**Palm-sized camera quadcopter**

**Who and why**
- A consumer toy brand wants a first drone with a camera, for teenagers who fly in the living room and keep the clips.
- It is made for us under contract, 200,000 a year. It has our handset, but no phone.

**What it must do**
- Fly on four rotors and carry a fixed, forward-looking camera.
- Record 640 x 480 video on a removable microSD card (15 x 11 x 1 mm), which a fingernail can draw out.
- Fly for 3.3 minutes on a charge.
- Recharge within 35 minutes from 5 V USB. We pack a lead to suit whatever socket is chosen.
- Obey our 2.4 GHz handset at 20 m.

**Limits**
- It lies in a packing tray of 70 x 70 x 25 mm, ready to fly.
- Flying mass with card: 17 g at most.

**Use and abuse**
- Indoors. No sealing against water or dust.
- It will hit walls and fall 1 m onto hard floors.
- Propellers get lost and broken: the user changes them without tools, and must be able to tell which goes where.
- Electric toy safety to EN IEC 62115. The battery must be out of reach without a tool.

**Cost**
- 12 US dollars ex works, without handset and lead. The shelf price leaves no room for more.

**The maker**
- A toy moulder with its own board assembly line. It buys in motors and batteries.
- Its moulds do not reliably fill walls thinner than about 0.8 mm over any length.
- Every side action in a tool needs a good reason.
- Final assembly is by hand, with soldering irons and small presses.

The designer's answer:

**What 15 g asks of four small rotors**

1. **Loads.** I aim for 15 g, under the 17 g limit. Each rotor then lifts 3.75 g, or 0.037 N. Flight loads are tiny. The 1 m fall (0.015 x 9.81 x 1 = 0.15 J) and handling govern the structure.

2. **Propeller size.** Two discs and the gap between them must fit in 70 mm. With a 1.8 mm gap, 34 mm propellers would reach 69.8 mm. They would need about 12 % less ideal power, but leave nothing for a bent blade or a finger in the tray. I take 30 mm propellers on a 31.8 mm square, 61.8 mm overall.

3. **Motors.** Ideal hover power is 0.17 W a rotor (0.037^1.5 / √(2 x 1.2 x 0.000707)). Blades this small turn perhaps a quarter of their shaft power into lift, so I count on 0.7 W. At an estimated 45,500 rpm that is 0.15 mN m.
   - A 6 x 12 mm coreless brushed motor gives 0.2 mN m rated and 0.5 mN m peak, up to 55,000 rpm, so it drives the propeller without gears. Two sintered bronze sleeves carry its 0.8 mm shaft.
   - Full speed gives (55,000 / 45,500)² = 1.46 times hover lift.
   - Brushless motors would last longer, but need six switches each instead of one. The 12 dollar aim rules them out.

**Where the battery and the recorder go**

4. **Cell.** I budget 7 W: 7 x 0.055 h / 3.7 V = 0.104 Ah. A 0.12 Ah lithium pouch, 16 x 18 x 7 mm, covers that budget, but not the likely hover draw (see the check below). All four motors at full punch bring the draw to about 4.2 A, so I take a 40C grade (4.8 A).

5. **Cell below, recorder above.** If the cell lay on top of the electronics, it would reach through the blades' plane. The discs come within 7.5 mm of the craft's centre, and the cell's corners are 12 mm out, so the blades would strike it. The cell therefore hangs in a belly box, and the canopy stays a little over 1 mm below the blades.

6. **Two boards.** On a single board, the 12 x 11.4 mm card socket would take the middle that the flight electronics need. A camera board therefore sits 3.6 mm above the flight board, on a four-pole pin header.

7. **The flight board is the frame.** It is 0.8 mm FR4 in the craft's cross outline, clamped between the shells. A small central board would need eight long motor leads and stiffer shells. Here every motor lead ends under its own arm.

**Holding a motor without straining the board**

8. The motor slips through a 6.2 mm ring in the board. Three ribs in the upper shell's pod, with crests on a 5.88 mm circle, are crushed by the 6 mm can; I estimate 20 to 30 N to slide it. Rotor lift pushes the can against the pod's lip. A disc in the lower shell, 0.3 mm below the motor's end cap, backs it when a propeller is pressed on.

**Two shells that one person can close**

9. **Material and process.** Both shells are injection-moulded ABS with walls of about 1 mm, which suits 200,000 a year and the maker's moulds. Posts below the motors reach 0.7 mm past the belly, so the craft stands on them.

10. **Closing.** Four loops at the arm tips catch lugs on the upper shell, and four 1.2 x 4 mm screws reach 2.4 mm into its bosses. Snaps alone would let a child reach the cell. Slits free the loops' legs, which strain by 2 to 3 % over the 0.3 mm catch (1.5 x 1 x 0.3 / L², with L from 3.9 to 4.4 mm).

11. **Side actions.** Only the card slot gets one, in the upper shell, because its guide grooves lie across the mould's opening direction. The lower shell has none: its camera seat is open toward the joint, and a separate ABS ring, glued on the lens tube, closes the front.

**Propellers pushed on the bare shaft**

12. They are moulded in PP. Three flats in the bore, 0.71 mm across their inscribed circle, grip the 0.8 mm shaft. Clockwise propellers and their two arms carry a raised dot.

**Power, signals and wires**

13. The slide switch bears only 0.3 A, so it feeds logic and camera, and motor current goes past it. With the switch off, pull-downs shut the four motor MOSFETs.

14. The charger gives 0.29 A and watches the cell's thermistor. The cell has its own protection board. A 0.25 mm PET guard lies between pouch and solder joints.

15. Motor leads run up a channel on the inner side of each pod. The aerial, about 29 mm of wire and so near a quarter wave, lies under the canopy. The camera, glued in the board's nose notch and tilted 3° down, has a short flat lead.

**How each piece is made**

- Lower shell, upper shell, lens barrel (ABS) and both propellers (PP): injection moulded. Faces where steel shuts on steel have about 2° of draft.
- Flight and camera boards: FR4, etched, routed and reflowed, with rounded inside corners for the router.
- Cell guard (PET) and two foam pads: die cut. Both pads are 3 mm foam.
- Bought: motors, cell, camera module, card and its socket, switch, charging socket, pin header and socket, screws.

**Order of assembly**

1. Reflow and test both boards. Stick the foam pad on the flight board and plug the camera board on.
2. Glue the barrel on the camera, then the camera in its notch, with its lead in its socket. Test the stack in the open.
3. Lay the stack in the upturned upper shell. Two pointed pegs find the camera board.
4. Push in the four motors and solder their leads.
5. Stick on the cell pad, solder the cell's three leads and press the guarded cell on.
6. Snap on the lower shell, to which no wire is tied. Drive four screws.
7. Press on the propellers, dot to dot, and insert the card.

For service, the same four screws and loops open the belly. A new cell needs a soldering iron.

**Check against the brief**

Three changes named below are not yet in the model: it still has the 0.12 Ah cell, the 30-mating charging socket and the 0.3 A switch.

- Flying on four rotors: to be tested. At full speed a propeller asks 0.15 x 1.46 = 0.22 mN m, over the motor's rated 0.2, and the speed it holds under that load has to be measured. If lift falls short, motor or propeller must change.
- Tray 70 x 70 x 25 mm: met, 61.8 x 61.8 x 22 mm.
- Mass 17 g: to be tested; 15.6 g for the pieces as drawn, of which the motors take 5.2 g and the cell 3.3 g. Chips, solder, wires and what a larger cell adds come on top and must together stay within the 1.4 g left. At 0.6 g over my aim, full speed gives 1.46 x 15 / 15.6 = 1.40 times hover lift.
- Flight 3.3 minutes: missed, and the hover draw is to be tested. At the 7 W budget the cell lasts 0.12 x 3.7 x 60 / 7 = 3.8 minutes. Steady hover with the camera on may draw 2.2 A (8.1 W) at 15 g. At 15.6 g the motors' 2 A of it grows by (15.6 / 15)^1.5 = 1.06, which makes 2.3 A (8.5 W) in all, and 0.12 x 60 / 2.3 = 3.1 minutes then empties the cell completely, with nothing left for climbs. Chips, solder and wires shorten it further. A larger cell must go in before release; it takes from the 1.4 g in hand, enlarges the belly box and asks more current of the charger to keep the 35 minutes. Its size has to be worked out together with the mass: 0.15 Ah would add about 0.8 g for the cell alone, each added gram costs about 10 % more hover power, and chips, solder and wires need part of the same 1.4 g.
- Recharge in 35 minutes: to be tested; 0.12 / 0.29 h is 25 minutes at full current, and the taper at the end adds to it.
- 640 x 480 video on card: provided for; recording to be tested.
- Card drawn by fingernail: to be tested; in the middle of the flank its ridged end stands about 1.5 mm proud, over a notch.
- Range 20 m: to be tested.
- 1 m falls: to be tested, the loops above all. Hitting walls: likewise, with the unguarded blades, which strike first.
- Propellers told apart: met, by the dots. Changed without tools: to be tested, since the pull-off force is not worked out.
- EN IEC 62115: to be tested. Battery out of reach without a tool: met as drawn, behind four screws; the fall tests must show that the shells stay shut. The belly box has no vents: through openings of 3.7 mm a pin could touch the pouch, and a pierced pouch can catch fire. How warm the cell gets in the closed box, in flight and on charge, has to be tested.
- 12 dollars: not costed. Brushed motors, a single side action and push-on propellers serve it. The second circuit board works against it.

Weak spots, of which the first and the last must be mended before release:
- The two-pole charging socket is cheap but rated for only 30 matings, which is 30 charges. It is the first thing to change, for a socket rated for far more.
- Blades 0.8 mm thick, which the moulds need, lift less for their power than thinner ones.
- With loose tolerances and a warm motor, the pod's grip may fall to about 6 N.
- In short bursts while the card writes, the switch may carry 0.31 A (0.05 + 0.26), just over its 0.3 A rating. It needs a switch of higher rating, or one that only signals a transistor to pass the current.

design.py (build123d, millimetres) builds the pieces and their assembly, and ends with product, the parts list, where each made piece names the folder of its shop programs. Its other words: bodies: what moves as one, the first standing still; joins: how the copies of a body hold; joints: a tree, each at 0 in the pose drawn; holds_by: the pair that keeps a setting, or hand, or load; flexible: thin and springy; stops: copies that meet at the end of a range; cables: drawn only; order: each copy with the way it comes from, and how far; show: about six seconds of the product at work; comes_out: pulls right out; bends: pressed aside as the other moves; yearly: how many are made in a year; spec: the ratings, loads, sizes and flows of such a product; drives: what moves each axis; balances: it walks, flies, swims or balances.

FILE: design.py
"""In the craft's own frame x is forward, y left and z up from the flight board's underside."""
import math
from functools import cache

from build123d import *


# Layout
MOTOR_AT = 45 / 2
SCREW_AT = 21 / math.sqrt(2)  # screws on a 21 mm square
ARMS = {"front left": 45, "front right": -45, "rear right": -135, "rear left": 135}
CLOCKWISE = ("front left", "rear right")
BLADE_ANGLE = {"front left": -43.5, "front right": 34.5, "rear right": -42, "rear left": 35}
BOARD = 0.8  # thickness of both boards
WALL = 1  # ABS fills little less here
DRAFT = 1
PLAY = 0.2  # a side, between moulded and routed faces

# Outline of both shells at the joint. Each shell is drawn rim down on z = 0, so the lower shell's y is the craft's right.
BODY_R = 14.3
WAIST = 10.7  # from the middle to the hollow of a flank
FLANK_R = 13
EGG_AT, EGG_LONG, EGG_WIDE = 16.8, 6.2, 3.75  # centre and half axes of an arm
EGG_SUNK = 0.2
POD_R = 4.75
TIP_R, TIP_WIDE = 5.7, 4.4  # tongue of the flight board beyond each motor

# Lower shell. A wall is (lean, height of its shoulder, radius there, slope beyond it).
BELLY_DOME = (5, 5.2, 3, 0)
BELLY_FLANK = (5, 3.6, 4, 32)
BELLY_EGG = 4.5
BOX_X, BOX_Y, BOX_DEEP = 19.4, 21.1, 10.5
BOX_CORNER, BOX_EDGE, BOX_WALL = 1.9, 1.2, 0.9  # its side walls thicken toward the floor
BOX_SCOOP = 2.6  # lean at which the side flanks run on up the box
SHUT_OFF = 2.2  # draft where steel meets steel
GATE_WELL, GATE_WELL_DEEP, GATE_PIP = 1.9, 0.2, 1
CAGE_RIM, CAGE_RIM_R, CAGE_BULGE = 5.4, 3.7, 0.25
CAGE_BORE_R = 3.04
DISC_R, DISC_AT, DISC = 2.6, 6.8, 1
RIB_WIDE, RIB_HIGH = 1.1, 0.55
FOOT = 11.2
POST_ROOT = (4, 3.36, 1.3, 62)  # height, radius, thickness, arc
POST_NECK = (FOOT - 1, 3.3, 0.95, 36)
CHANNEL_R, CHANNEL_WIDE, CHANNEL_CORNER, CHANNEL_WALL = 4.8, 4.5, 1.5, 0.85  # way for the motor leads
LOOP_R, LOOP_TIP_R, LOOP_WIDE, LOOP_HIGH, LOOP_ROOT = 6.35, 6.3, 6.8, 3.2, 4  # as thick as ABS needs to fill it
LEG_R, SLIT_R, SLIT_DEEP, SLIT_END = 5.35, 4.3, 1.9, 0.4
WINDOW_R, WINDOW_WIDE = 4.2, TIP_WIDE + 0.3
LUG, LUG_WIDE, CATCH, MOUTH_R = 0.9, 3, 0.3, 5.85
WINDOW_HIGH = BOARD + LUG + PLAY
SCREW_WELL, SCREW_SEAT, SCREW_HOLE = 2.6, 0.8, 1.4
NOSE_X, NOSE_WIDE, NOSE_DEEP = 11.45, 7.7, 5.25
BARREL_R, BARREL_LONG, BARREL_X, BARREL_FACE_R, BARREL_BEVEL = 3.55, 2.2, 13.9, 2.85, 0.95
LENS_DOWN, LENS_TILT = 1.5, 3
LENS = Location((BARREL_X, 0, LENS_DOWN), (0, -LENS_TILT, 0))
SWITCH_NOTCH = (7.1, 1.6)
POD_BLEND, CHANNEL_BLEND, WELL_BLEND = 0.5, 0.4, 0.3

# Upper shell
CANOPY_DOME = (8, 6.5, 3.2, 3)
CANOPY_FLANK = (4, 5.6, 3, 24)
CANOPY_EGG = 4.1
CAP_R, CAP_HOLE, CAP_EDGE = 4.05, 4.4, 0.9
CAP_LIP = 5.5  # each motor is pushed in until it meets this lip
GRIP_D, GRIP_LAND, GRIP_WIDE, GRIP_LONG, GRIP_LEAD = 5.88, 0.15, 1, 1.6, 1.2  # three ribs in each pod are crushed by the can; it slides at 20 to 30 N
BOSS, PILOT, PILOT_DEEP = 2.7, 0.95, 2.9
POST_D, PEG_D, PEG_TIP_D, PEG_LEAD = 2.2, 1.3, 0.5, 0.8
STOPS = [(7.5, 6.6), (-7.8, -6.6), (7.5, -6.9), (-7.6, 6.5)]  # the camera board lies against these
PEGS = STOPS[2:]
LAMP_AT, LAMP_HOLE = (-4.8, 6.8), 1.2  # recording lamp
PORT_PLAY = 0.35  # round the charging socket
NAIL_NOTCH = 7  # under the card's ridge
GUIDE_AT, GUIDE_WIDE, GUIDE_FROM, GUIDE_LEDGE, GUIDE_FLARE = 5.85, 1.7, 8.9, 0.9, 7  # two grooved ribs lead the card to its socket
BROW_X, BROW_WIDE, BROW_HIGH = 11.5, 7.2, 1.8  # carries the camera's saddle
DOT_D, DOT_HIGH, DOT_AT = 1, 0.2, 16.5  # the clockwise propellers and their arms bear a dot

# Propeller
PROP_R, PROP_PITCH, ROOT_ANGLE = 15, 19, 28
HUB_D, HUB_LONG, HUB_TOP = 2.6, 5, 10.8
BORE_D, BORE_GRIP, BORE_LEAD = 0.86, 0.71, 0.35  # three flats in the bore are crushed by the shaft
BLADE_DOWN, BLADE_EDGE, CAMBER, CREST = 1.35, 0.3, 0.08, 0.42  # blade's plane under the hub's top; land of its edges; camber and its place, in chords
BLADE = [(0.6, 1.6, 0.9), (2.5, 2.8, 0.85), (4.5, 3.7, 0.85), (6.5, 4.05, 0.8), (8.5, 4.2, 0.8), (10.5, 4.05, 0.8), (12, 3.6, 0.8),
         (13.3, 2.8, 0.74), (14.2, 1.95, 0.58), (14.75, 1.15, 0.45), (PROP_R, 0.4, 0.36)]  # radius, chord, thickness; PP fills no thinner here

# Motor 6 x 12, its inside
MOTOR_D, MOTOR_LONG, CAN_WALL = 6, 12, 0.3
SHAFT_D, SHAFT_OUT = 0.8, 4
END_BOSS_D, END_BOSS, END_CAP = 3.2, 0.9, 1.2
TUBE_D, BUSH_D, BUSH_LONG, MAGNET_D = 2.1, 1.6, 1.2, 4.1
WINDING_D, WINDING_WALL, AIR = 5.1, 0.35, 0.2
MOTOR_Z = CAP_LIP - MOTOR_LONG  # 0.3 clear of the foot disc
TUBE_FROM = END_BOSS + END_CAP + AIR + 0.7

# Cell, pads, camera and sockets
CELL_X, CELL_Y, CELL_Z = 16, 18, 7  # size 701616, at its largest and over the protection board
TAPE_FROM, TAPE = -2.8, 0.06
TAB_X, TAB_Y, TAB_Z = 12, 2.2, 4.4  # sealed end with the tabs and the protection board
CELL_FLOOR = -(BOX_DEEP - WALL)
GUARD, GUARD_R = 0.25, 1.5  # sheet between the pouch and the board's parts, which leave it 0.9 to swell
PAD_Z, PAD_R = 3, 0.8
CELL_PAD, CELL_PAD_AT = (8, 9), (0, 3)  # holds the cell down
BOARD_PAD, BOARD_PAD_AT = (3.5, 5), (-3.25, 4.2)  # holds the camera board up
LENS_D, LENS_LONG, LENS_PROUD, COLLAR_D, HOLDER, HOLDER_LONG = 4.2, 3.5, 0.15, 4.8, 5.2, 1.5
SWITCH_X, SWITCH_Y, SWITCH_Z, SWITCH_AT = 6.7, 2.6, 1.4, -8.7
KNOB_X, KNOB_Z, KNOB_OUT, KNOB_TRAVEL = 1.3, 0.9, 1.65, 1.5
JACK_X, JACK_Y, JACK_Z, JACK_AT = 4.25, 4.2, 3.4, -8.8
EARS_X, EARS_Y, EARS_Z, EARS_AT = 7.65, 2.8, 2, -0.3  # its two ears with their solder nails
CARD_X, CARD_Y, CARD_Z, CARD_RIDGE, CARD_END = 11, 15, 0.7, 0.3, 12  # microSD; its ridge stands outside the flank
SLOT_X, SLOT_Y, SLOT_Z, SLOT_LEAD = 11.95, 11.4, 1.45, 0.15  # Molex 104031 microSD socket
LEAF, LEAF_WIDE, LEAF_LONG, LEAF_PRESS = 0.15, 2.5, 6, 0.3
SLOT_AT = CARD_END - 9.75
CARD_UNDER = 0.5  # from the camera board to the card's contact face
CAMERA_BOARD, CAMERA_BOARD_AT, CAMERA_BOARD_R, CAMERA_BOARD_WAIST, CAMERA_BOARD_Z = (19.2, 18), -0.4, 2.5, 8.4, 4.4
LEAD_NOTCH, JACK_NOTCH = (7.6, 6.2), (6.2, 5.2)  # from the middle, width
BOARD_BACK, BOARD_ARM = 0.2, 6.2  # the flight board's edge lies behind the rims
NOSE_NOTCH = (8.75, HOLDER + 0.2)
RING_HOLE = MOTOR_D + 0.2  # the motors slip through
LED_AT = 4.82
MOTOR_PADS = (18, 2)  # along the arm, pitch
CELL_PADS = (0, -3.2, 4.4)  # x, y and pitch of a row of solder pads
LINK_AT, LINK_POLES, LINK_PITCH = (-7.1, -7.15), 4, 1  # pin header and socket between the boards
HEADER, HEADER_PIN, HEADER_PIN_LONG, LINK_SOCKET = (1.2, 4, 1), 0.3, 2.2, (1.5, 4.5, 2.1)
AERIAL_PAD = (7.6, 9.3)
LEAD_SOCKET_AT = 4.7
CAMERA_LEAD = [(9.1, 1.35), (8.8, 2.6), (8.4, 4.6), (8.05, 5.35), (7.3, 5.7), (LEAD_SOCKET_AT + 1.5, 5.7)]  # x and z of the flat lead
SCREW_D, SCREW_LONG, HEAD_D, HEAD_HIGH = 1.2, 4, 2.3, 1

UP = (Align.CENTER, Align.CENTER, Align.MIN)
OUT = (Align.MIN, Align.CENTER)


def tan(degrees):
    return math.tan(math.radians(degrees))


def arms(radius=0):
    return PolarLocations(radius, 4, start_angle=45)


def shoulder(rim, wall, inset, run):
    """Foot, corner and end of a wall that leans in from the rim and turns over at its shoulder."""
    lean, height, _, slope = wall
    foot = rim - inset / math.cos(math.radians(lean))
    corner = rim - height * tan(lean)
    top = (height - inset / math.cos(math.radians(slope)) + (corner - foot) * tan(slope)) / (1 - tan(lean) * tan(slope))
    r = foot - top * tan(lean)
    run = min(run, r)
    return (foot + 2 * tan(lean), -2), (r, top), (r - run, top + run * tan(slope))


@cache
def hull(dome, flank, egg, inset):
    """Round body with four hollow flanks and four egg-shaped arms; it runs on under the rim."""
    with BuildPart() as arm:
        Sphere(1, rotation=(0, 90, 0))
        scale(by=(EGG_LONG - inset, EGG_WIDE - inset, egg - inset))
    with BuildPart() as scoop:
        with BuildSketch(Plane.XZ) as section:
            foot, corner, end = ((WAIST + FLANK_R - r, z) for r, z in shoulder(WAIST, flank, inset, 6))
            Polygon((0, foot[1]), foot, corner, end, (0, end[1]), align=None)
            fillet(section.vertices().sort_by_distance((*corner, 0))[0], flank[2] - inset)
        revolve(axis=Axis.Z)
    with BuildPart() as body:
        with BuildSketch(Plane.XZ) as section:
            foot, corner, end = shoulder(BODY_R, dome, inset, BODY_R)
            with BuildLine():
                Polyline(end, (0, foot[1]), foot, corner)
                if dome[3]:
                    TangentArc(end, corner, tangent=(1, 0))
                else:
                    Line(end, corner)
            make_face()
            fillet(section.vertices().sort_by_distance((*corner, 0))[0], dome[2] - inset)
        revolve(axis=Axis.Z)
        with PolarLocations(WAIST + FLANK_R, 4):
            add(scoop.part, mode=Mode.SUBTRACT)
        with Locations((0, 0, -EGG_SUNK)), arms(EGG_AT):
            add(arm.part)
    return body.part


@cache
def cell_box():
    with BuildPart() as box:
        with BuildSketch():
            RectangleRounded(BOX_X, BOX_Y, BOX_CORNER)
        extrude(amount=BOX_DEEP, taper=DRAFT)
        fillet(box.edges().group_by(Axis.Z)[-1], BOX_EDGE)
        with PolarLocations(WAIST + FLANK_R, 2, start_angle=90):
            Cone(FLANK_R, FLANK_R + BOX_DEEP * tan(BOX_SCOOP), BOX_DEEP, align=UP, mode=Mode.SUBTRACT)
    return box.part


@cache
def cell_bay():
    with BuildPart() as bay:
        with BuildSketch():
            RectangleRounded(BOX_X - 2 * BOX_WALL, BOX_Y - 2 * BOX_WALL, BOX_CORNER - BOX_WALL / 2)
        extrude(amount=BOX_DEEP - WALL, taper=SHUT_OFF)
        fillet(bay.edges().group_by(Axis.Z)[-1], 0.4)
    return bay.part


@cache
def cage_bore():
    with BuildPart() as bore:
        Cone(CAGE_BORE_R + DISC_AT * tan(SHUT_OFF), CAGE_BORE_R, DISC_AT, align=UP, rotation=(0, 0, 180))
    return bore.part


@cache
def channel(inset):
    """Bay on a cage's inner side, up which the motor leads run."""
    with BuildPart() as bay:
        with BuildSketch():
            with Locations((-CHANNEL_R + 2, 0)):
                RectangleRounded(4 - 2 * inset, CHANNEL_WIDE + 0.1 - 2 * inset, CHANNEL_CORNER - inset)
        extrude(amount=CAGE_RIM)
        draft(bay.faces().filter_by(Plane.XY, reverse=True), Plane.XY, 0.6)
    return bay.part


@cache
def cage_flare(inset):
    with BuildPart() as flare:
        with BuildSketch(Plane.XZ):
            with BuildLine():
                rim, top = (POD_R - inset, 0), (CAGE_RIM_R - inset, CAGE_RIM)
                ThreePointArc(rim, ((rim[0] + top[0]) / 2 + CAGE_BULGE, CAGE_RIM / 2), top)
                Polyline(top, (0, CAGE_RIM), (0, 0), rim)
            make_face()
        revolve(axis=Axis.Z)
    return flare.part


@cache
def tip_window():
    """Opening in a loop: it passes the board's tongue, and its top catches the upper shell's lug."""
    with BuildPart() as window:
        with BuildSketch(Plane.XY.offset(-WINDOW_HIGH)):
            Rectangle(LOOP_R + 0.5, WINDOW_WIDE, align=OUT)
        extrude(amount=WINDOW_HIGH + CAGE_RIM, taper=-SHUT_OFF)
        with Locations((0, 0, -WINDOW_HIGH)):
            Cone(WINDOW_R + WINDOW_HIGH * tan(3), WINDOW_R - CAGE_RIM * tan(3), WINDOW_HIGH + CAGE_RIM, align=UP, rotation=(0, 0, 180), mode=Mode.SUBTRACT)
    return window.part


def strap(section, wide):
    """A section turned about the motor's axis, and cut to a width at the arm's tip."""
    with BuildPart() as part:
        revolve(section, axis=Axis.Z)
        with BuildSketch(Plane.YZ):
            half, lean = wide / 2, 4 * tan(DRAFT)
            Polygon((half, 0), (half - lean, 4), (lean - half, 4), (-half, 0), (lean - half, -4), (half - lean, -4), align=None)
        extrude(amount=LOOP_R + 1, mode=Mode.INTERSECT)
    return part.part


@cache
def leg_slit():
    with BuildSketch(Plane.XZ) as section:
        with BuildLine():
            inner, outer = (SLIT_R + 0.05, SLIT_DEEP), (SLIT_R + 0.05 + SLIT_END, SLIT_DEEP)
            Polyline(outer, inner, (SLIT_R, 0), (LEG_R, 0))
            RadiusArc((LEG_R, 0), outer, -4)
        make_face()
        fillet(section.vertices().group_by(Axis.Y)[-1], 0.15)
    return strap(section.sketch, LOOP_WIDE)


@cache
def cage():
    """What stands on a motor pod: two posts, the ribbed disc, and the loop that catches the upper shell."""
    neck, radius, thick, arc = POST_NECK
    turns = [math.radians(degrees) for degrees in (0, 25, 50, 75)]
    tip = [(neck + (FOOT - neck) * math.sin(t) / math.sin(turns[-1]), radius, thick * math.cos(t) ** 0.6, arc * math.cos(t) ** 0.7) for t in turns]
    with BuildPart() as post:
        for sections in ([POST_ROOT, POST_NECK], tip):
            for height, radius, thick, arc in sections:
                with BuildSketch(Plane.XY.offset(height)):
                    with BuildLine(mode=Mode.PRIVATE) as path:
                        CenterArc((0, 0), radius, 90 - arc / 2, arc)
                    SlotArc(path.wire(), thick)
            loft()
    with BuildPart() as disc:
        with BuildSketch(Plane.XY.offset(DISC_AT)):
            Circle(DISC_R)
        extrude(amount=DISC)
        fillet(disc.edges().group_by(Axis.Z)[-1], 0.25)
        with BuildSketch(Plane.XY.offset(DISC_AT)):  # webs to the posts
            Polygon((1.2, 3.25), (-1.2, 3.25), (-1.6, 1.7), (-1.6, -1.7), (-1.2, -3.25), (1.2, -3.25), (1.6, -1.7), (1.6, 1.7), align=None)
        extrude(amount=DISC)
        with BuildSketch(Plane.XZ.offset(-3.3)) as rib:
            with Locations((0, DISC_AT + DISC)):
                Trapezoid(RIB_WIDE, RIB_HIGH, 75, align=(Align.CENTER, Align.MIN))
            fillet(rib.vertices().group_by(Axis.Y)[-1], 0.25)
        extrude(amount=6.6)
    with BuildSketch(Plane.XZ) as loop:
        with BuildLine():
            root, mouth, catch = (POD_R - 1, LOOP_ROOT), (MOUTH_R, -LOOP_HIGH), (TIP_R - CATCH, -WINDOW_HIGH - 0.55)
            Polyline((LOOP_R, 0), (LOOP_TIP_R, -LOOP_HIGH), mouth, catch, (LEG_R, 0), (POD_R - 0.5, 0), root)
            ThreePointArc(root, (LOOP_R - 0.75, LOOP_ROOT / 2), (LOOP_R, 0))
        make_face()
    with BuildPart() as pod:
        with PolarLocations(0, 2):
            add(post.part)
        add([disc.part, strap(loop.sketch, LOOP_WIDE)])
    return pod.part


@cache
def cage_room():
    with BuildPart() as room:
        add(cage_flare(WALL))
        Box(POD_R, LOOP_WIDE - 1, 2 * CAGE_RIM + 1, align=(*OUT, Align.CENTER), mode=Mode.SUBTRACT)
        add([cage_bore(), channel(CHANNEL_WALL)])
    return room.part


@cache
def nose():
    """Square root of the lens barrel."""
    with BuildPart() as part:
        with BuildSketch():
            with Locations((NOSE_X, 0)):
                Rectangle(4, NOSE_WIDE, align=(Align.MAX, Align.CENTER))
        extrude(amount=NOSE_DEEP, taper=SHUT_OFF)
        fillet(part.edges().group_by(Axis.Z)[-1].filter_by(Axis.X), 1.7)
        fillet(part.faces().sort_by(Axis.X)[-1].edges().filter_by(lambda e: e.center().Z > 0.1), 0.5)
    return part.part


@cache
def camera_seat():
    """Pocket for the camera's holder and fork for its collar, open toward the flight board"""
    with BuildPart() as seat:
        with BuildSketch(Plane.YZ.offset(0.1 - LENS_LONG)) as section:
            half = HOLDER / 2 + 0.15
            Polygon((half, half), (-half, half), (-half - 0.1, -0.8), (-half - 0.6, -3), (half + 0.6, -3), (half + 0.1, -0.8), align=None)
            fillet(section.vertices().group_by(Axis.Y)[-1], 0.5)
        extrude(amount=-3.5)
        with BuildSketch(Plane.YZ.offset(0.1 - LENS_LONG)):
            with BuildLine():
                half = COLLAR_D / 2 + PLAY
                Polyline((half, 0.2), (half + 0.2, -3), (-half - 0.2, -3), (-half, 0.2))
                ThreePointArc((-half, 0.2), (0, half), (half, 0.2))
            make_face()
        extrude(amount=LENS_LONG - BARREL_LONG + 0.3)
    return seat.part.moved(LENS)


@cache
def make_lens_barrel():
    """Goes on the lens tube as far as its collar; the back face is on z = 0."""
    with BuildPart() as barrel:
        with BuildSketch(Plane.XZ) as section:
            bore, bevel = LENS_D / 2 + 0.04, (BARREL_R - 0.03, BARREL_LONG - BARREL_BEVEL)
            Polygon((bore + 0.02, 0), (BARREL_R, 0), bevel, (BARREL_FACE_R, BARREL_LONG), (bore, BARREL_LONG), align=None)
            fillet(section.vertices().sort_by_distance((*bevel, 0))[0], 1)
        revolve(axis=Axis.Z)
    return barrel.part


@cache
def screw_well():
    with BuildPart() as well:
        Cylinder(SCREW_HOLE / 2, SCREW_SEAT, align=UP)
        with Locations((0, 0, SCREW_SEAT)):
            Cone(SCREW_WELL / 2 - 0.04, SCREW_WELL / 2 + 0.02, BELLY_EGG, align=UP)
    return well.part


@cache
def switch_notch():
    with BuildPart() as notch:
        with Locations((0, WAIST, 0)):
            Box(SWITCH_NOTCH[0], 3.4, SWITCH_NOTCH[1], align=UP)
    return notch.part


@cache
def make_lower_shell():
    with BuildPart() as room:
        add([hull(BELLY_DOME, BELLY_FLANK, BELLY_EGG, WALL), cell_bay()])
        with arms(MOTOR_AT):
            add(cage_room())
        with arms(SCREW_AT):  # screw bosses, each tied to both walls of its arm
            Cone(SCREW_WELL / 2 + 0.7, SCREW_WELL / 2 + 0.8, BELLY_EGG, align=UP, mode=Mode.SUBTRACT)
            Box(WALL, 2 * EGG_WIDE, BELLY_EGG, align=UP, mode=Mode.SUBTRACT)
    with BuildPart() as shell:
        add(hull(BELLY_DOME, BELLY_FLANK, BELLY_EGG, 0))
        split(bisect_by=Plane.XY)
        for feature, blend in ((cage_flare(0), POD_BLEND), (channel(0), CHANNEL_BLEND)):
            with arms(MOTOR_AT):
                add(feature)
            fillet(shell.edges(Select.NEW).filter_by_position(Axis.Z, 0.05, CAGE_RIM - 0.1), blend)
        with arms(SCREW_AT):
            add(screw_well(), mode=Mode.SUBTRACT)
        fillet(shell.edges(Select.NEW).filter_by_position(Axis.Z, 2 * SCREW_SEAT, BELLY_DOME[1]), WELL_BLEND)
        add([cell_box(), nose()])
        with arms(MOTOR_AT):
            add(cage())
            add([tip_window(), leg_slit()], mode=Mode.SUBTRACT)
        add([room.part, camera_seat(), switch_notch()], mode=Mode.SUBTRACT)
        with BuildSketch(Plane.XY.offset(BOX_DEEP)):  # sunk ring round the gate
            Circle(GATE_WELL / 2)
            Circle(GATE_PIP / 2, mode=Mode.SUBTRACT)
        extrude(amount=-GATE_WELL_DEEP, mode=Mode.SUBTRACT)
    return shell.part


@cache
def motor_cap(inset):
    """Pod of the upper shell: its lip takes the motor's lift."""
    with BuildPart() as cap:
        Cone(POD_R - inset, CAP_R - inset, CAP_LIP + WALL - BOARD - inset, align=UP)
        if not inset:
            fillet(cap.edges().group_by(Axis.Z)[-1], CAP_EDGE)
    return cap.part


@cache
def motor_room():
    """Inside of a pod, with the three ribs that square and hold the motor."""
    lip, face = CAP_LIP - BOARD, GRIP_D / 2
    with BuildPart() as rib:
        with BuildSketch(Plane.XZ):
            Polygon((face, lip), (face, lip - GRIP_LONG), (face + 0.4, lip - GRIP_LONG - GRIP_LEAD), (POD_R - WALL, lip - GRIP_LONG - GRIP_LEAD), (POD_R - WALL, lip), align=None)
        extrude(amount=GRIP_WIDE / 2, both=True)
        chamfer(rib.faces().sort_by(Axis.X)[0].edges().filter_by(Axis.Z), (GRIP_WIDE - GRIP_LAND) / 2)
    with BuildPart() as room:
        add(motor_cap(WALL))
        with PolarLocations(0, 3):
            add(rib.part, mode=Mode.SUBTRACT)
    return room.part


@cache
def canopy_notches():
    """Openings in the rim for the camera, the charging socket and its ears, and the fingernail that draws the card."""
    with BuildPart() as seat:
        with Locations(Plane.YZ.offset(0.1 - LENS_LONG)):
            Cylinder(COLLAR_D / 2 + 0.05, LENS_LONG - BARREL_LONG + 0.3, align=UP)
            Box(HOLDER + 2 * PLAY, HOLDER + 2 * PLAY, HOLDER_LONG + 0.5, align=(Align.CENTER, Align.CENTER, Align.MAX))
    with BuildPart() as notches:
        with Locations(Location((0, 0, -BOARD), (180, 0, 0)) * LENS):
            add(seat.part)
        for y, wide, high in ((-WAIST, JACK_X + 2 * PORT_PLAY, JACK_Z + PORT_PLAY), (-WAIST, EARS_X + 3 * PORT_PLAY, EARS_Z + PORT_PLAY),
                              (WAIST, NAIL_NOTCH, CAMERA_BOARD_Z - CARD_UNDER - CARD_Z - BOARD)):
            with BuildSketch(Plane.XZ.offset(-y)):
                with Locations((0, high)):
                    Trapezoid(wide + 2 * (high + 1) * tan(3), high + 1, 87, align=(Align.CENTER, Align.MAX))
            extrude(amount=2, both=True)
    return notches.part


@cache
def card_slot():
    """Funnel through the flank and the guide ribs; it narrows to the mouth of the socket."""
    with BuildPart() as slot:
        with BuildSketch(Plane.XZ.offset(0.2 - GUIDE_FROM)):
            with Locations((0, CAMERA_BOARD_Z - CARD_UNDER - CARD_Z / 2 - BOARD)):
                RectangleRounded(CARD_X + 2 * PLAY, CARD_Z + 2 * PLAY, 0.2)
        extrude(amount=-4.5, taper=-GUIDE_FLARE)
    return slot.part


@cache
def brow():
    with BuildPart() as part:
        with BuildSketch():
            with Locations((BROW_X, 0)):
                Rectangle(1.6, BROW_WIDE, align=(Align.MAX, Align.CENTER))
        extrude(amount=BROW_HIGH, taper=SHUT_OFF)
        fillet(part.edges().group_by(Axis.Z)[-1].filter_by(Axis.X), 1.2)
    return part.part


@cache
def make_upper_shell():
    stop, ledge = CAMERA_BOARD_Z, CAMERA_BOARD_Z - CARD_UNDER - CARD_Z - PLAY - GUIDE_LEDGE - BOARD
    with BuildPart() as room:
        add(hull(CANOPY_DOME, CANOPY_FLANK, CANOPY_EGG, WALL))
        with arms(MOTOR_AT):
            add(motor_room())
        with arms(SCREW_AT):  # screw bosses with their ribs
            Cone(BOSS / 2, BOSS / 2 + 0.1, CANOPY_DOME[1], align=UP, mode=Mode.SUBTRACT)
            Box(WALL, 2 * EGG_WIDE, CANOPY_EGG + 1, align=UP, mode=Mode.SUBTRACT)
        with Locations(*[(x, y, stop) for x, y in STOPS]):
            Cylinder(POST_D / 2, 2.5, align=UP, mode=Mode.SUBTRACT)
        with BuildSketch(Plane.XY.offset(ledge)):
            with Locations((-GUIDE_AT, GUIDE_FROM), (GUIDE_AT, GUIDE_FROM)):
                Rectangle(GUIDE_WIDE, 4, align=(Align.CENTER, Align.MIN))
        extrude(amount=CANOPY_DOME[1] - ledge, taper=-DRAFT, mode=Mode.SUBTRACT)
    with BuildPart() as shell:
        add(hull(CANOPY_DOME, CANOPY_FLANK, CANOPY_EGG, 0))
        split(bisect_by=Plane.XY)
        with arms(MOTOR_AT):
            add(motor_cap(0))
        fillet(shell.edges(Select.NEW).filter_by_position(Axis.Z, 0.05, CANOPY_EGG), POD_BLEND)
        add(brow())
        with BuildSketch():  # the loops of the lower shell catch on these
            with arms(MOTOR_AT):
                add(tongue(LUG_WIDE))
        extrude(amount=LUG)
        with PolarLocations(DOT_AT, 2, start_angle=ARMS[CLOCKWISE[0]]), Locations((0, 0, CANOPY_EGG - EGG_SUNK + DOT_HIGH)):
            add(dot())
        add([room.part, canopy_notches(), card_slot()], mode=Mode.SUBTRACT)
        with arms(MOTOR_AT):
            Cylinder(CAP_HOLE / 2, 2 * MOTOR_LONG, mode=Mode.SUBTRACT)
        with Locations((*LAMP_AT, stop)):
            Cylinder(LAMP_HOLE / 2, 4, align=UP, mode=Mode.SUBTRACT)
        with arms(SCREW_AT):
            Cylinder(PILOT / 2, PILOT_DEEP, align=UP, mode=Mode.SUBTRACT)
        with Locations(*[(x, y, stop - BOARD - PEG_LEAD) for x, y in PEGS]):
            Cone(PEG_TIP_D / 2, PEG_D / 2, PEG_LEAD, align=UP)
            with Locations((0, 0, PEG_LEAD)):
                Cylinder(PEG_D / 2, BOARD, align=UP)
    return shell.part


@cache
def dot():
    """Raised dot; origin in its top."""
    with BuildPart() as part:
        Cone(DOT_D / 2 + 1.5 * DOT_HIGH, DOT_D / 2 - DOT_HIGH, 2.5 * DOT_HIGH, align=(Align.CENTER, Align.CENTER, Align.MAX))
    return part.part


@cache
def tongue(wide):
    with BuildSketch() as plan:
        Circle(TIP_R)
        Rectangle(TIP_R + 1, wide, align=OUT, mode=Mode.INTERSECT)
        fillet(plan.vertices().filter_by(lambda v: v.X > 1 and abs(v.Y) > 1), 0.3)
    return plan.sketch


def blade_slope(radius):
    """Rise of a clockwise blade's chord toward its leading edge."""
    return min(PROP_PITCH / (2 * math.pi * radius), tan(ROOT_ANGLE))


def camber_line(radius, chord):
    """Leading edge, crest and trailing edge of a clockwise blade, as (y, z)."""
    lead, trail = [Vector(y, -BLADE_DOWN - y * blade_slope(radius)) for y in (-chord / 2, chord / 2)]
    return lead, lead + (trail - lead) * CREST + Vector(0, CAMBER * chord), trail


@cache
def clockwise_propeller():
    """Origin at the top of the hub."""
    with BuildPart() as blade:
        for radius, chord, thick in BLADE:
            with BuildSketch(Plane.YZ.offset(radius)):
                with BuildLine():
                    lead, crest, trail = camber_line(radius, chord)
                    land, skin = Vector(0, BLADE_EDGE / 2), Vector(0, thick / 2)
                    Line(lead + land, lead - land)
                    Spline(lead - land, crest - skin, trail - land)
                    Line(trail - land, trail + land)
                    Spline(trail + land, crest + skin, lead + land)
                make_face()
        loft()
    with BuildPart() as propeller:
        with BuildSketch(Plane.XZ) as hub:
            r = HUB_D / 2
            Polygon((0, 0), (r, 0), (r, -2.4), (r - 0.2, -HUB_LONG), (0.3 + BORE_LEAD, -HUB_LONG), (0.3, BORE_LEAD - HUB_LONG), (0, BORE_LEAD - HUB_LONG), align=None)
            fillet(hub.vertices().sort_by_distance((r, 0, 0))[0], 0.55)
        revolve(axis=Axis.Z)
        with PolarLocations(0, 2):
            add(blade.part)
        with BuildSketch(Plane.XY.offset(shaft_end())):
            Circle(BORE_D / 2)
            RegularPolygon(BORE_GRIP / 2, 3, major_radius=False, mode=Mode.INTERSECT)
        extrude(amount=-HUB_LONG, mode=Mode.SUBTRACT)
    return propeller.part


def shaft_end():
    return MOTOR_Z + MOTOR_LONG + SHAFT_OUT - HUB_TOP


@cache
def make_propeller_cw():
    with BuildPart() as propeller:
        add(clockwise_propeller())
        radius, chord, thick = BLADE[1]
        crest = camber_line(radius, chord)[1]
        with PolarLocations(0, 2), Locations(Location((radius, crest.X, crest.Y + thick / 2), (-ROOT_ANGLE, 0, 0)) * Location((0, 0, DOT_HIGH))):
            add(dot())
    return propeller.part


@cache
def make_propeller_ccw():
    with BuildPart() as propeller:
        add(clockwise_propeller())
        mirror(about=Plane.XZ, mode=Mode.REPLACE)
    return propeller.part


@cache
def make_flight_board():
    with BuildPart() as board:
        with BuildSketch() as plan:
            Circle(BODY_R - BOARD_BACK - 0.2)
            with PolarLocations(WAIST + FLANK_R, 4):
                Circle(FLANK_R + BOARD_BACK, mode=Mode.SUBTRACT)
            with arms():
                Rectangle(MOTOR_AT, BOARD_ARM, align=OUT)
            with arms(MOTOR_AT):
                Circle(POD_R - BOARD_BACK)
                add(tongue(TIP_WIDE))
            with Locations((NOSE_NOTCH[0], 0)):
                Rectangle(5, NOSE_NOTCH[1], align=OUT, mode=Mode.SUBTRACT)
            fillet(plan.vertices().filter_by(lambda v: router_corner(plan.face(), v)), 0.5)
            with arms(MOTOR_AT):
                Circle(RING_HOLE / 2, mode=Mode.SUBTRACT)
            with arms(SCREW_AT):
                Circle(SCREW_HOLE / 2, mode=Mode.SUBTRACT)
        extrude(amount=BOARD)
    return board.part


def router_corner(face, vertex):
    """True at an inside corner of an outline."""
    return sum(face.is_inside(Vector(vertex) + Vector(0.05, 0).rotate(Axis.Z, a)) for a in range(5, 360, 15)) > 13


@cache
def make_camera_board():
    with BuildPart() as board:
        with BuildSketch():
            with Locations((0, CAMERA_BOARD_AT)):
                RectangleRounded(*CAMERA_BOARD, CAMERA_BOARD_R)
            with PolarLocations(WAIST + FLANK_R, 3, start_angle=180, angular_range=270):
                Circle(WAIST + FLANK_R - CAMERA_BOARD_WAIST, mode=Mode.SUBTRACT)
            for angle, (start, wide) in ((0, LEAD_NOTCH), (-90, JACK_NOTCH)):
                with PolarLocations(start, 1, start_angle=angle):
                    RectangleRounded(5, wide, 0.5, align=OUT, mode=Mode.SUBTRACT)
            with Locations(*PEGS):
                Circle(PEG_D / 2 + 0.1, mode=Mode.SUBTRACT)
        extrude(amount=BOARD)
    return board.part


def blank(size, corner, thick):
    with BuildPart() as piece:
        with BuildSketch():
            RectangleRounded(*size, corner)
        extrude(amount=thick)
    return piece.part


def make_pad():
    return blank(BOARD_PAD, PAD_R, PAD_Z)


def make_cell_pad():
    return blank(CELL_PAD, PAD_R, PAD_Z)


def make_cell_guard():
    return blank((CELL_X, CELL_Y - TAB_Y), GUARD_R, GUARD)


def turned(*outline):
    """A round piece from its half section, (diameter, z) at each corner."""
    with BuildPart() as piece:
        with BuildSketch(Plane.XZ):
            Polygon(*[(d / 2, z) for d, z in outline], align=None)
        revolve(axis=Axis.Z)
    return piece.part


def make_motor_can():
    """Drawn can with the tube that carries the magnet and both bearings."""
    bore, lid = MOTOR_D - 2 * CAN_WALL, MOTOR_LONG - CAN_WALL
    return turned((bore, END_BOSS), (MOTOR_D - 0.3, END_BOSS), (MOTOR_D, END_BOSS + 0.3), (MOTOR_D, lid), (bore, MOTOR_LONG), (BUSH_D, MOTOR_LONG),
                  (BUSH_D, TUBE_FROM), (TUBE_D, TUBE_FROM), (TUBE_D, lid), (bore, lid))


def make_motor_brush_cap():
    bore, top = MOTOR_D - 2 * CAN_WALL, END_BOSS + END_CAP
    return turned((0, 0), (END_BOSS_D, 0), (END_BOSS_D, END_BOSS), (bore, END_BOSS), (bore, top), (1.5, top), (1.5, END_BOSS), (0, END_BOSS))


def make_motor_magnet():
    foot, top = TUBE_FROM + 0.1, MOTOR_LONG - CAN_WALL
    return turned((TUBE_D, foot), (MAGNET_D, foot), (MAGNET_D, top), (TUBE_D, top))


def make_motor_bearing():
    bore = SHAFT_D + 0.04
    return turned((bore, 0), (BUSH_D, 0), (BUSH_D, BUSH_LONG), (bore, BUSH_LONG))


def make_motor_rotor():
    """Shaft, commutator, disc and bell winding."""
    foot, disc, bore = END_BOSS + 0.05, END_BOSS + END_CAP + AIR, WINDING_D - 2 * WINDING_WALL
    top, end = MOTOR_LONG - CAN_WALL - 0.6, MOTOR_LONG + SHAFT_OUT
    return turned((0, foot), (1.3, foot), (1.3, disc), (WINDING_D, disc), (WINDING_D, top), (bore, top), (bore, disc + 0.5), (1.4, disc + 0.5),
                  (1.4, TUBE_FROM - 0.05), (SHAFT_D, TUBE_FROM - 0.05), (SHAFT_D, end - 0.1), (SHAFT_D - 0.2, end), (0, end))


@cache
def pouch(grow):
    """The cell, with its slimmer tab end on the right."""
    with BuildPart() as cell:
        with Locations((0, TAB_Y / 2, 0)):
            Box(CELL_X + 2 * grow, CELL_Y - TAB_Y + 2 * grow, CELL_Z + 2 * grow)
        fillet(cell.edges(), 1.2 + grow)
        with Locations((0, -CELL_Y / 2 - grow, 0)):
            Box(TAB_X + 2 * grow, TAB_Y + 1, TAB_Z + 2 * grow, align=(Align.CENTER, Align.MIN, Align.CENTER))
        fillet(cell.edges().group_by(Axis.Y)[0], 0.8 + grow)
    return cell.part


def make_cell():
    with BuildPart() as cell:
        add(pouch(0))
    return cell.part


def make_cell_tape():
    with BuildPart() as tape:
        add(pouch(TAPE))
        add(pouch(0), mode=Mode.SUBTRACT)
        split(bisect_by=Plane.XZ.offset(-TAPE_FROM))
    return tape.part


def make_camera():
    """Sensor in its holder, and the lens tube in the holder's collar; origin in the barrel's face, x along the view."""
    with BuildPart() as camera:
        with BuildSketch(Plane.YZ.offset(-LENS_LONG)):
            RectangleRounded(HOLDER, HOLDER, 0.6)
        extrude(amount=-HOLDER_LONG)
        with Locations(Plane.YZ.offset(-LENS_LONG)):
            Cylinder(COLLAR_D / 2, LENS_LONG - BARREL_LONG, align=UP)
            Cylinder(LENS_D / 2, LENS_LONG + LENS_PROUD, align=UP)
        chamfer(camera.edges().group_by(Axis.X)[-1], 0.3)
        with Locations(Plane.YZ.offset(LENS_PROUD - 0.6)):
            Cone(0.8, 1.1, 0.6, align=UP, mode=Mode.SUBTRACT)
    return camera.part


def make_camera_lens():
    with BuildPart() as lens:
        with BuildSketch():
            with BuildLine():
                back = LENS_PROUD - 0.6
                Polyline((back + 0.45, 0), (back, 0), (back, 0.8), (back + 0.15, 0.8))
                TangentArc((back + 0.45, 0), (back + 0.15, 0.8), tangent=(0, 1))
            make_face()
        revolve(axis=Axis.X)
    return lens.part


def make_switch():
    """Hangs under the board at z = 0; the knob leaves toward -y."""
    with BuildPart() as case:
        with Locations((0, 0, -SWITCH_Z / 2)):
            Box(SWITCH_X, SWITCH_Y, SWITCH_Z)
            Box(3 + KNOB_TRAVEL, 1.6, KNOB_Z + 0.1, mode=Mode.SUBTRACT)
            with Locations((0, -SWITCH_Y / 2)):
                Box(KNOB_X + KNOB_TRAVEL + 0.2, SWITCH_Y, KNOB_Z + 0.1, mode=Mode.SUBTRACT)
        with Locations(*[(x, SWITCH_Y / 2 + 0.4, -0.075) for x in (-2.25, -0.75, 2.25)]):
            Box(0.4, 0.8, 0.15)
    return case.part


def make_switch_knob():
    with BuildPart() as knob:
        with Locations((0, 0, -SWITCH_Z / 2)):
            Box(3, 1.5, KNOB_Z)
            Box(KNOB_X, SWITCH_Y / 2 + KNOB_OUT, KNOB_Z, align=(Align.CENTER, Align.MAX, Align.CENTER))
        fillet(knob.edges().group_by(Axis.Y)[0].filter_by(Axis.Z), 0.15)
    return knob.part


def make_charging_socket():
    """Stands on the board at z = 0; its mouth faces -y."""
    with BuildPart() as socket:
        Box(JACK_X, JACK_Y, JACK_Z, align=UP)
        with Locations((0, EARS_AT, 0)):
            Box(EARS_X, EARS_Y, EARS_Z, align=UP)
        with Locations((0, -0.6, JACK_Z / 2)):
            Box(JACK_X - 1, JACK_Y - 1.2, JACK_Z - 1, mode=Mode.SUBTRACT)
            with Locations((0, 0.4, 0.3)), GridLocations(1.25, 0, 2, 1):
                Box(0.32, 2.4, 0.5)
        with Locations((0, JACK_Y / 2 + 0.5, 0)), GridLocations(1.25, 0, 2, 1):
            Box(0.32, 1, 0.25, align=UP)
    return socket.part


def link_legs():
    """Plan of the solder legs, which point to the left and the right in turn."""
    with BuildSketch() as legs:
        with Locations(*[(0.65 * (-1) ** k, (k - (LINK_POLES - 1) / 2) * LINK_PITCH) for k in range(LINK_POLES)]):
            Rectangle(1.3, HEADER_PIN)
    return legs.sketch


def make_link_header():
    """Stands on the flight board at z = 0."""
    with BuildPart() as header:
        Box(*HEADER, align=UP)
        extrude(link_legs(), amount=HEADER_PIN)
        with GridLocations(0, LINK_PITCH, 1, LINK_POLES):
            Box(HEADER_PIN, HEADER_PIN, HEADER[2] + HEADER_PIN_LONG, align=UP)
        chamfer(header.edges().group_by(Axis.Z)[-1], 0.1)
    return header.part


def make_link_socket():
    """Hangs under the camera board at z = 0; the pins go in by 1.7 and leave the height to the upper shell."""
    with BuildPart() as socket:
        Box(*LINK_SOCKET, align=(Align.CENTER, Align.CENTER, Align.MAX))
        with Locations((0, 0, -LINK_SOCKET[2])), GridLocations(0, LINK_PITCH, 1, LINK_POLES):
            Box(HEADER_PIN + 0.04, HEADER_PIN + 0.04, LINK_SOCKET[2] - 0.1, align=UP, mode=Mode.SUBTRACT)
            Cone(0.45, 0.15, 0.3, align=UP, mode=Mode.SUBTRACT)
        extrude(link_legs(), amount=-0.1)
    return socket.part


def make_card_socket():
    """Hangs under the camera board at z = 0; its mouth faces +y."""
    with BuildPart() as socket:
        with Locations((0, 0, -SLOT_Z / 2)):
            Box(SLOT_X, SLOT_Y, SLOT_Z)
        with Locations((0, CARD_END - SLOT_AT - CARD_Y / 2, -CARD_UNDER - CARD_Z / 2)):
            Box(CARD_X + 0.1, CARD_Y, CARD_Z + 0.1, mode=Mode.SUBTRACT)
        chamfer(socket.faces().sort_by(Axis.Y)[-1].inner_wires()[0].edges(), SLOT_LEAD)
        with Locations((0, 2, -CARD_UNDER)), GridLocations(1.1, 0, 8, 1):  # contacts
            Box(0.5, 1.5, 0.1, align=UP)
        with Locations((0, 0, -SLOT_Z)):  # window of the spring
            Box(LEAF_WIDE + 0.4, LEAF_LONG, 2 * (SLOT_Z - CARD_UNDER - CARD_Z), mode=Mode.SUBTRACT)
    return socket.part


def make_card_spring():
    """Tongue of the socket's cover, bent into the card's way, which it presses on the contacts."""
    root, nose = -SLOT_Z + LEAF / 2, -CARD_UNDER - CARD_Z - LEAF / 2 + LEAF_PRESS
    with BuildPart() as spring:
        with BuildSketch(Plane.YZ):
            path = [(LEAF_LONG / 2, root), (1.7 - LEAF_LONG / 2, root), (0.9 - LEAF_LONG / 2, nose), (0.3 - LEAF_LONG / 2, root)]
            Polygon(*[(y, z + LEAF / 2) for y, z in path], *[(y, z - LEAF / 2) for y, z in reversed(path)], align=None)
        extrude(amount=LEAF_WIDE / 2, both=True)
    return spring.part


def make_card():
    """microSD outline; origin in the middle of the outer end, on the contact face."""
    with BuildPart() as card:
        with BuildSketch():
            half = CARD_X / 2
            Polygon((-half, 0), (-half, -CARD_Y), (half - 1.3, -CARD_Y), (half - 1.3, -9.9), (half, -8.6), (half, 0), align=None)
        extrude(amount=CARD_Z, dir=(0, 0, -1))
        with Locations((0, 0, -CARD_Z)):
            Box(CARD_X, 1.2, CARD_RIDGE, align=(Align.CENTER, Align.MAX, Align.MAX))
        fillet(card.edges().filter_by(Axis.Z).group_by(Axis.Y)[-1], 0.6)
    return card.part


def make_screw():
    with BuildPart() as screw:
        add(turned((0, HEAD_HIGH), (1.5, HEAD_HIGH), (HEAD_D, 0.58), (HEAD_D, 0), (SCREW_D, 0), (SCREW_D, 0.96 - SCREW_LONG), (0.2, -SCREW_LONG), (0, -SCREW_LONG)))
        for turn in (0, 90):  # cross recess
            with BuildSketch(Plane.XZ.rotated((0, 0, turn))):
                Polygon((-0.9, HEAD_HIGH + 0.1), (-0.25, 0.2), (0.25, 0.2), (0.9, HEAD_HIGH + 0.1), align=None)
            extrude(amount=0.19, both=True, mode=Mode.SUBTRACT)
    return screw.part


CRAFT = Location((0, 0, HUB_TOP), (180, 0, 0))
BELLY = CRAFT * Location((0, 0, 0), (180, 0, 0))


def on_arm(name, radius, z=0, turn=0):
    return CRAFT * Location((0, 0, 0), (0, 0, ARMS[name])) * Location((radius, 0, z), (0, 0, turn))


def propeller_place(name):
    return on_arm(name, MOTOR_AT, HUB_TOP, BLADE_ANGLE[name] - ARMS[name])


def at(x, y, z, frame=CRAFT):
    return [round(v, 3) for v in (frame * Location((x, y, z))).position]


def way(x, y, z, frame=CRAFT):
    return [round(v, 3) for v in (Vector(*at(x, y, z, frame)) - frame.position).normalized()]

if __name__ == "__main__":
    can, brush_cap, magnet, bearing, rotor = make_motor_can(), make_motor_brush_cap(), make_motor_magnet(), make_motor_bearing(), make_motor_rotor()
    screw = make_screw()
    motors = [on_arm(name, MOTOR_AT, MOTOR_Z) for name in ARMS]
    cell_place = CRAFT * Location((0, 0, CELL_FLOOR + TAPE + CELL_Z / 2))
    assembly = Compound(children=[
        BELLY * make_lower_shell(),  # Lower shell-1
        CRAFT * Location((0, 0, BOARD)) * make_upper_shell(),  # Upper shell-1
        CRAFT * make_flight_board(),  # Flight board-1
        CRAFT * Location((0, 0, CAMERA_BOARD_Z)) * make_camera_board(),  # Camera board-1
        *[propeller_place(name) * make_propeller_cw() for name in ARMS if name in CLOCKWISE],  # Propeller CW
        *[propeller_place(name) * make_propeller_ccw() for name in ARMS if name not in CLOCKWISE],  # Propeller CCW
        *[place * can for place in motors],  # Motor can
        *[place * brush_cap for place in motors],  # Motor brush cap
        *[place * magnet for place in motors],  # Motor magnet
        *[place * Location((0, 0, z)) * bearing for place in motors for z in (TUBE_FROM, MOTOR_LONG - BUSH_LONG)],  # Motor bearing
        *[place * rotor for place in motors],  # Motor rotor
        cell_place * make_cell(),  # Cell-1
        cell_place * make_cell_tape(),  # Cell tape-1
        cell_place * Location((0, TAB_Y / 2, CELL_Z / 2 + TAPE)) * make_cell_guard(),  # Cell guard-1
        CRAFT * Location((*CELL_PAD_AT, -PAD_Z)) * make_cell_pad(),  # Cell pad-1
        CRAFT * Location((*BOARD_PAD_AT, BOARD)) * make_pad(),  # Foam pad-1
        BELLY * LENS * Location((-BARREL_LONG, 0, 0), (0, 90, 0)) * make_lens_barrel(),  # Lens barrel-1
        BELLY * LENS * make_camera(),  # Camera module-1
        BELLY * LENS * make_camera_lens(),  # Camera lens-1
        CRAFT * Location((0, SWITCH_AT, 0)) * make_switch(),  # Power switch-1
        CRAFT * Location((KNOB_TRAVEL / 2, SWITCH_AT, 0)) * make_switch_knob(),  # Switch knob-1
        CRAFT * Location((0, JACK_AT, BOARD)) * make_charging_socket(),  # Charging socket-1
        CRAFT * Location((*LINK_AT, BOARD)) * make_link_header(),  # Link header-1
        CRAFT * Location((*LINK_AT, CAMERA_BOARD_Z)) * make_link_socket(),  # Link socket-1
        CRAFT * Location((0, SLOT_AT, CAMERA_BOARD_Z)) * make_card_socket(),  # Card socket-1
        CRAFT * Location((0, SLOT_AT, CAMERA_BOARD_Z)) * make_card_spring(),  # Card spring-1
        CRAFT * Location((0, CARD_END, CAMERA_BOARD_Z - CARD_UNDER)) * make_card(),  # Memory card-1
        *[on_arm(name, SCREW_AT, -SCREW_SEAT, turn) * Location((0, 0, 0), (180, 0, 0)) * screw for name, turn in zip(ARMS, (10, -15, 45, 30))],  # Screw
    ])

MOTOR = "coreless brushed DC motor 6 x 12, 3.7 V 2 W, 55000 rpm"
# The cell's own board opens at 7 A, and at 4.28 and 2.8 V; a third lead brings its 10k thermistor to the charger
CELL = "LiPo pouch cell 701616, 3.7 V 0.12 Ah 40C, 3C charge, with protection and thermistor"
CAMERA = "VGA camera module GC032A, 3 V, 8-bit bus, with lens and 17-way flexible lead"
SOCKET = "microSD socket Molex 104031-0811, push-pull"
SWITCH = "slide switch PCM12, SPDT, 6 V 0.3 A"
ROTORS = {f"{name} rotor": (k, f"Propeller {'CW' if name in CLOCKWISE else 'CCW'}-{(k + 1) // 2}") for k, name in enumerate(ARMS, 1)}


def motor(k):
    return [f"Motor can-{k}", f"Motor brush cap-{k}", f"Motor magnet-{k}", f"Motor bearing-{2 * k - 1}", f"Motor bearing-{2 * k}", f"Motor rotor-{k}"]


def lead(d, colour, *points, frame=CRAFT):
    """A wire of the frame through the given points."""
    ways = [Vector(b) - Vector(a) for a, b in zip([points[0], *points], [*points[1:], points[-1]])]
    return {"d": d, "finish": f"{colour} plastic", "through": [["frame", at(*point, frame), way(*heading, frame)] for point, heading in zip(points, ways)]}


def motor_leads(name):
    """From the brush cap, round the can's edge, up the channel and on to the pads under the arm."""
    plus, minus = ("red", "blue") if name in CLOCKWISE else ("white", "black")
    cap, pads, half, frame = MOTOR_Z + END_BOSS / 2, MOTOR_PADS[0] - MOTOR_AT, MOTOR_PADS[1] / 2, on_arm(name, MOTOR_AT)
    return [lead(0.5, plus, (-0.8, 1.35, cap), (-2.2, 0.9, cap), (-3.25, 0, -5.8), (-3.5, -0.6, -4.2), (-3.6, -0.8, -2.2), (pads, -half, -0.1), frame=frame),
            lead(0.5, minus, (0.4, 1.55, cap), (-1.1, 2.2, cap), (-2.6, 1.8, cap), (-3.45, 0.9, -5.6), (-3.55, 0.55, -4), (-3.6, 0.7, -2.2), (pads, half, -0.1), frame=frame)]


def cell_lead(side, colour):
    """From the tab end, round it and over the cell's edge to its pad."""
    x, y, pitch = CELL_PADS
    path = [(2.2, -8, -8.2), (4.2, -8, -8.8), (6.2, -8, -8.65), (7.2, -8, -7.2), (7.3, -8, -5), (6.5, -7.9, -3.1), (5.1, -7.4, -2), (3.8, -6.2, -1.35), (2.7, -5, -0.8), (pitch / 2, y, -0.1)]
    return lead(0.7, colour, *[(x + side * u, v, z) for u, v, z in path])


TO_BELLY, TO_TOP = way(0, 0, -1), way(0, 0, 1)

product = {
    "name": "Mini camera quadcopter, a toy drone",
    "yearly": 200000,
    "pieces": {
        "Lower shell": {"folder": "lower_shell", "material": "ABS", "finish": "white plastic"},
        "Upper shell": {"folder": "upper_shell", "material": "ABS", "finish": "#e8782a plastic"},
        "Propeller CW": {"folder": "propeller_cw", "material": "PP", "finish": "white plastic"},
        "Propeller CCW": {"folder": "propeller_ccw", "material": "PP", "finish": "white plastic"},
        "Flight board": {"folder": "flight_board", "material": "FR4", "finish": "#10203c plastic"},
        "Camera board": {"folder": "camera_board", "material": "FR4", "finish": "green plastic"},
        "Lens barrel": {"folder": "lens_barrel", "material": "ABS", "finish": "white plastic"},
        "Foam pad": {"folder": "foam_pad", "material": "foam", "finish": "dark grey foam"},
        "Cell pad": {"folder": "cell_pad", "material": "foam", "finish": "dark grey foam"},
        "Cell guard": {"folder": "cell_guard", "material": "PET", "finish": "black plastic"},
        "Motor can": {"bought": MOTOR, "material": "steel", "finish": "nickel", "grams": 0.45},
        "Motor brush cap": {"bought": MOTOR, "material": "PA6", "finish": "#d8d2bd plastic", "grams": 0.05},
        "Motor magnet": {"bought": MOTOR, "material": "neodymium", "finish": "nickel", "grams": 0.55},
        "Motor bearing": {"bought": MOTOR, "material": "sintered bronze", "finish": "bronze", "grams": 0.01},
        "Motor rotor": {"bought": MOTOR, "material": "steel", "finish": "copper", "grams": 0.23},
        "Cell": {"bought": CELL, "finish": "aluminium", "grams": 3.28},
        "Cell tape": {"bought": CELL, "material": "polyimide", "finish": "#b87a08 plastic", "grams": 0.02},
        "Camera module": {"bought": CAMERA, "finish": "black plastic", "grams": 0.22},
        "Camera lens": {"bought": CAMERA, "material": "acrylic", "finish": "clear"},
        "Power switch": {"bought": SWITCH, "finish": "nickel", "grams": 0.06},
        "Switch knob": {"bought": SWITCH, "finish": "#b89a78 plastic", "grams": 0.01},
        "Charging socket": {"bought": "Molex PicoBlade 53261-0271 socket, 2 poles, 1 A", "finish": "#e8e0c8 plastic", "grams": 0.07},
        "Link header": {"bought": "pin header 1 x 4, 1 mm pitch, surface mount, 1 A", "finish": "black plastic", "grams": 0.02},
        "Link socket": {"bought": "pin socket GCT BC070, 1 x 4, 1 mm pitch, surface mount, 1 A", "finish": "black plastic", "grams": 0.03},
        "Card socket": {"bought": SOCKET, "finish": "nickel", "grams": 0.23},
        "Card spring": {"bought": SOCKET, "material": "spring steel", "finish": "nickel", "flexible": True},  # one piece with the socket's cover
        "Memory card": {"bought": "microSD card 2 GB", "finish": "black plastic", "grams": 0.25},
        "Screw": {"bought": "TAPPING 1.2x4", "finish": "nickel"},
    },
    "bodies": {"frame": ["Lower shell-1"], **{name: [f"Motor rotor-{k}", propeller] for name, (k, propeller) in ROTORS.items()}, "knob": ["Switch knob-1"], "card": ["Memory card-1"]},
    "joins": [
        *[[f"Motor can-{k}", "Upper shell-1", "press"] for k, _ in ROTORS.values()],
        *[[propeller, f"Motor rotor-{k}", "press"] for k, propeller in ROTORS.values()],
        ["Lower shell-1", "Upper shell-1", "snap"],
        ["Power switch-1", "Flight board-1", "solder"],
        ["Charging socket-1", "Flight board-1", "solder"],
        ["Card socket-1", "Camera board-1", "solder"],
        ["Camera lens-1", "Camera module-1", "glue"],
        ["Link header-1", "Flight board-1", "solder"],
        ["Link socket-1", "Camera board-1", "solder"],
        ["Lens barrel-1", "Camera module-1", "glue"],
        ["Camera module-1", "Flight board-1", "glue"],  # a dab of soft glue in the notch damps the motors' shake
        ["Foam pad-1", "Flight board-1", "glue"],
        ["Cell pad-1", "Flight board-1", "glue"],
        ["Cell pad-1", "Cell guard-1", "glue"],
        ["Cell guard-1", "Cell-1", "glue"],
    ],
    "joints": [
        *[{"name": f"{name} rotor", "type": "hinge", "on": "frame", "moves": f"{name} rotor", "at": at(0, 0, 0, on_arm(name, MOTOR_AT)),
           "axis": TO_BELLY if name in CLOCKWISE else TO_TOP} for name in ARMS],
        {"name": "power", "type": "slide", "on": "frame", "moves": "knob", "at": at(0, SWITCH_AT, -SWITCH_Z / 2), "axis": way(-1, 0, 0),
         "range": [0, KNOB_TRAVEL], "holds_by": ["Switch knob-1", "Power switch-1"]},
        {"name": "card", "type": "slide", "on": "frame", "moves": "card", "at": at(0, CARD_END, CAMERA_BOARD_Z - CARD_UNDER), "axis": way(0, 1, 0),
         "range": [0, CARD_Y + 1], "comes_out": True, "holds_by": ["Card spring-1", "Memory card-1"]},
    ],
    "bends": [["Card spring-1", "Memory card-1"]],
    "stops": [{"joint": "power", "at": end, "between": ["Switch knob-1", "Power switch-1"]} for end in (0, KNOB_TRAVEL)],
    "drives": [{"joint": name, "by": [f"Motor can-{k}", f"Motor rotor-{k}"], "rated": 0.0002, "peak": 0.0005, "speed": 55000 * 6} for name, (k, _) in ROTORS.items()],
    "balances": True,
    # Supply rails
    #   VBAT  3.7 V from the cell, which bears 4.8 A: 2.3 A in hover and 4.2 A at a punch, by the red and black leads to BT1 and the flight board's inner planes
    #   VSW   VBAT behind the slide switch at "on", 0.2 A, to the regulator U4 and by the pin header to the camera board's regulator U2; no motor current
    #   +3V0  50 mA on the flight board (controller U1, inertial sensor U2, radio U3, four lamps); 0.15 A on the camera board (recorder, camera, card),
    #           whose 0.3 A regulator bears the bursts of up to 0.26 A while the card writes
    #           it stops outside 0 to 45 C at the cell; the lamp in the USB lead shows whether it draws current
    # Motors 1 to 4: low-side MOSFETs Q1 to Q4 (5.7 A) with freewheel diodes, by two leads each from the pads M1 to M4
    # Camera: flexible lead to J2 of the camera board
    # Stop: the slide switch takes the supply from the controller, and pull-downs shut all four MOSFETs. No brakes, no encoders.
    "cables": [
        *[wire for name in ARMS for wire in motor_leads(name)],
        cell_lead(1, "red"), cell_lead(-1, "black"),
        lead(0.4, "white", (0, -8, -3.7), (0, -7.6, -2.3), (0, -6.6, -1.6), (0, -4.6, -0.8), (*CELL_PADS[:2], -0.1)),  # thermistor
        lead(0.1, "#b87a08", *[(x, 0, z) for x, z in CAMERA_LEAD]),
        lead(0.4, "grey", (*AERIAL_PAD, BOARD), (5.8, 9, 1.6), (2.5, 8.6, 1.6), (-2.5, 8.8, 1.7), (-6.5, 9.6, 1.6), (-8.8, 9, 1.8), (-9.7, 7, 1.8), (-9.3, 3.5, 1.8), (-9.2, -3, 1.8)),  # aerial
    ],
    # Both boards and the camera are plugged together and tested in the open. The leads of motors and cell are soldered
    # to the flight board's underside, which faces up until the lower shell goes on; nothing is tied to that shell.
    "order": [
        {"put": ["Upper shell-1"]},
        {"group": "recorder", "steps": [
            {"put": ["Camera board-1"]},
            {"put": ["Card socket-1", "Card spring-1"], "from": TO_BELLY, "travel": 5},
            {"put": ["Link socket-1"], "from": TO_BELLY, "travel": 5}]},
        {"group": "camera", "steps": [{"put": ["Camera module-1", "Camera lens-1"]}, {"put": ["Lens barrel-1"], "from": way(1, 0, 0, BELLY * LENS), "travel": 4}]},
        {"group": "stack", "steps": [
            {"put": ["Flight board-1"]},
            {"put": ["Power switch-1", "Switch knob-1"], "from": TO_BELLY, "travel": 5},
            {"put": ["Charging socket-1", "Link header-1", "Foam pad-1"], "from": TO_TOP, "travel": 6},
            {"put": ["@recorder"], "from": TO_TOP, "travel": 6},
            {"put": ["@camera"], "from": way(1, 0, 0), "travel": 4}]},  # its lead goes into J2 with the same move
        {"put": ["@stack"], "from": TO_BELLY, "travel": 12},
        *[{"put": motor(k), "from": TO_BELLY, "travel": 12} for k, _ in ROTORS.values()],
        {"put": ["Cell pad-1"], "from": TO_BELLY, "travel": 8},
        {"group": "battery", "steps": [{"put": ["Cell-1", "Cell tape-1"]}, {"put": ["Cell guard-1"], "from": TO_TOP, "travel": 4}]},
        {"put": ["@battery"], "from": TO_BELLY, "travel": 10},
        {"put": ["Lower shell-1"], "from": TO_BELLY, "travel": 16},
        {"put": [f"Screw-{k}" for k in range(1, 5)], "from": TO_BELLY, "travel": 15},
        {"put": [propeller for _, propeller in ROTORS.values()], "from": TO_TOP, "travel": 6},
        {"put": ["Memory card-1"], "from": way(0, 1, 0), "travel": 18},
    ],
    "show": [
        {"move": {"power": KNOB_TRAVEL}, "seconds": 0.6},
        {"light": True, "seconds": 0.4},
        {"move": {name: 720 for name in ROTORS}, "seconds": 1.5},
        {"move": {name: 2520 for name in ROTORS}, "seconds": 2, "steady": True},
        {"move": {name: 4320 if name[:-6] in CLOCKWISE else 3240 for name in ROTORS}, "seconds": 1.5, "steady": True},
    ],
    "spec": {"grams": 15.6, "volts": 3.7, "watts": 7, "run_hours": 0.055},
}
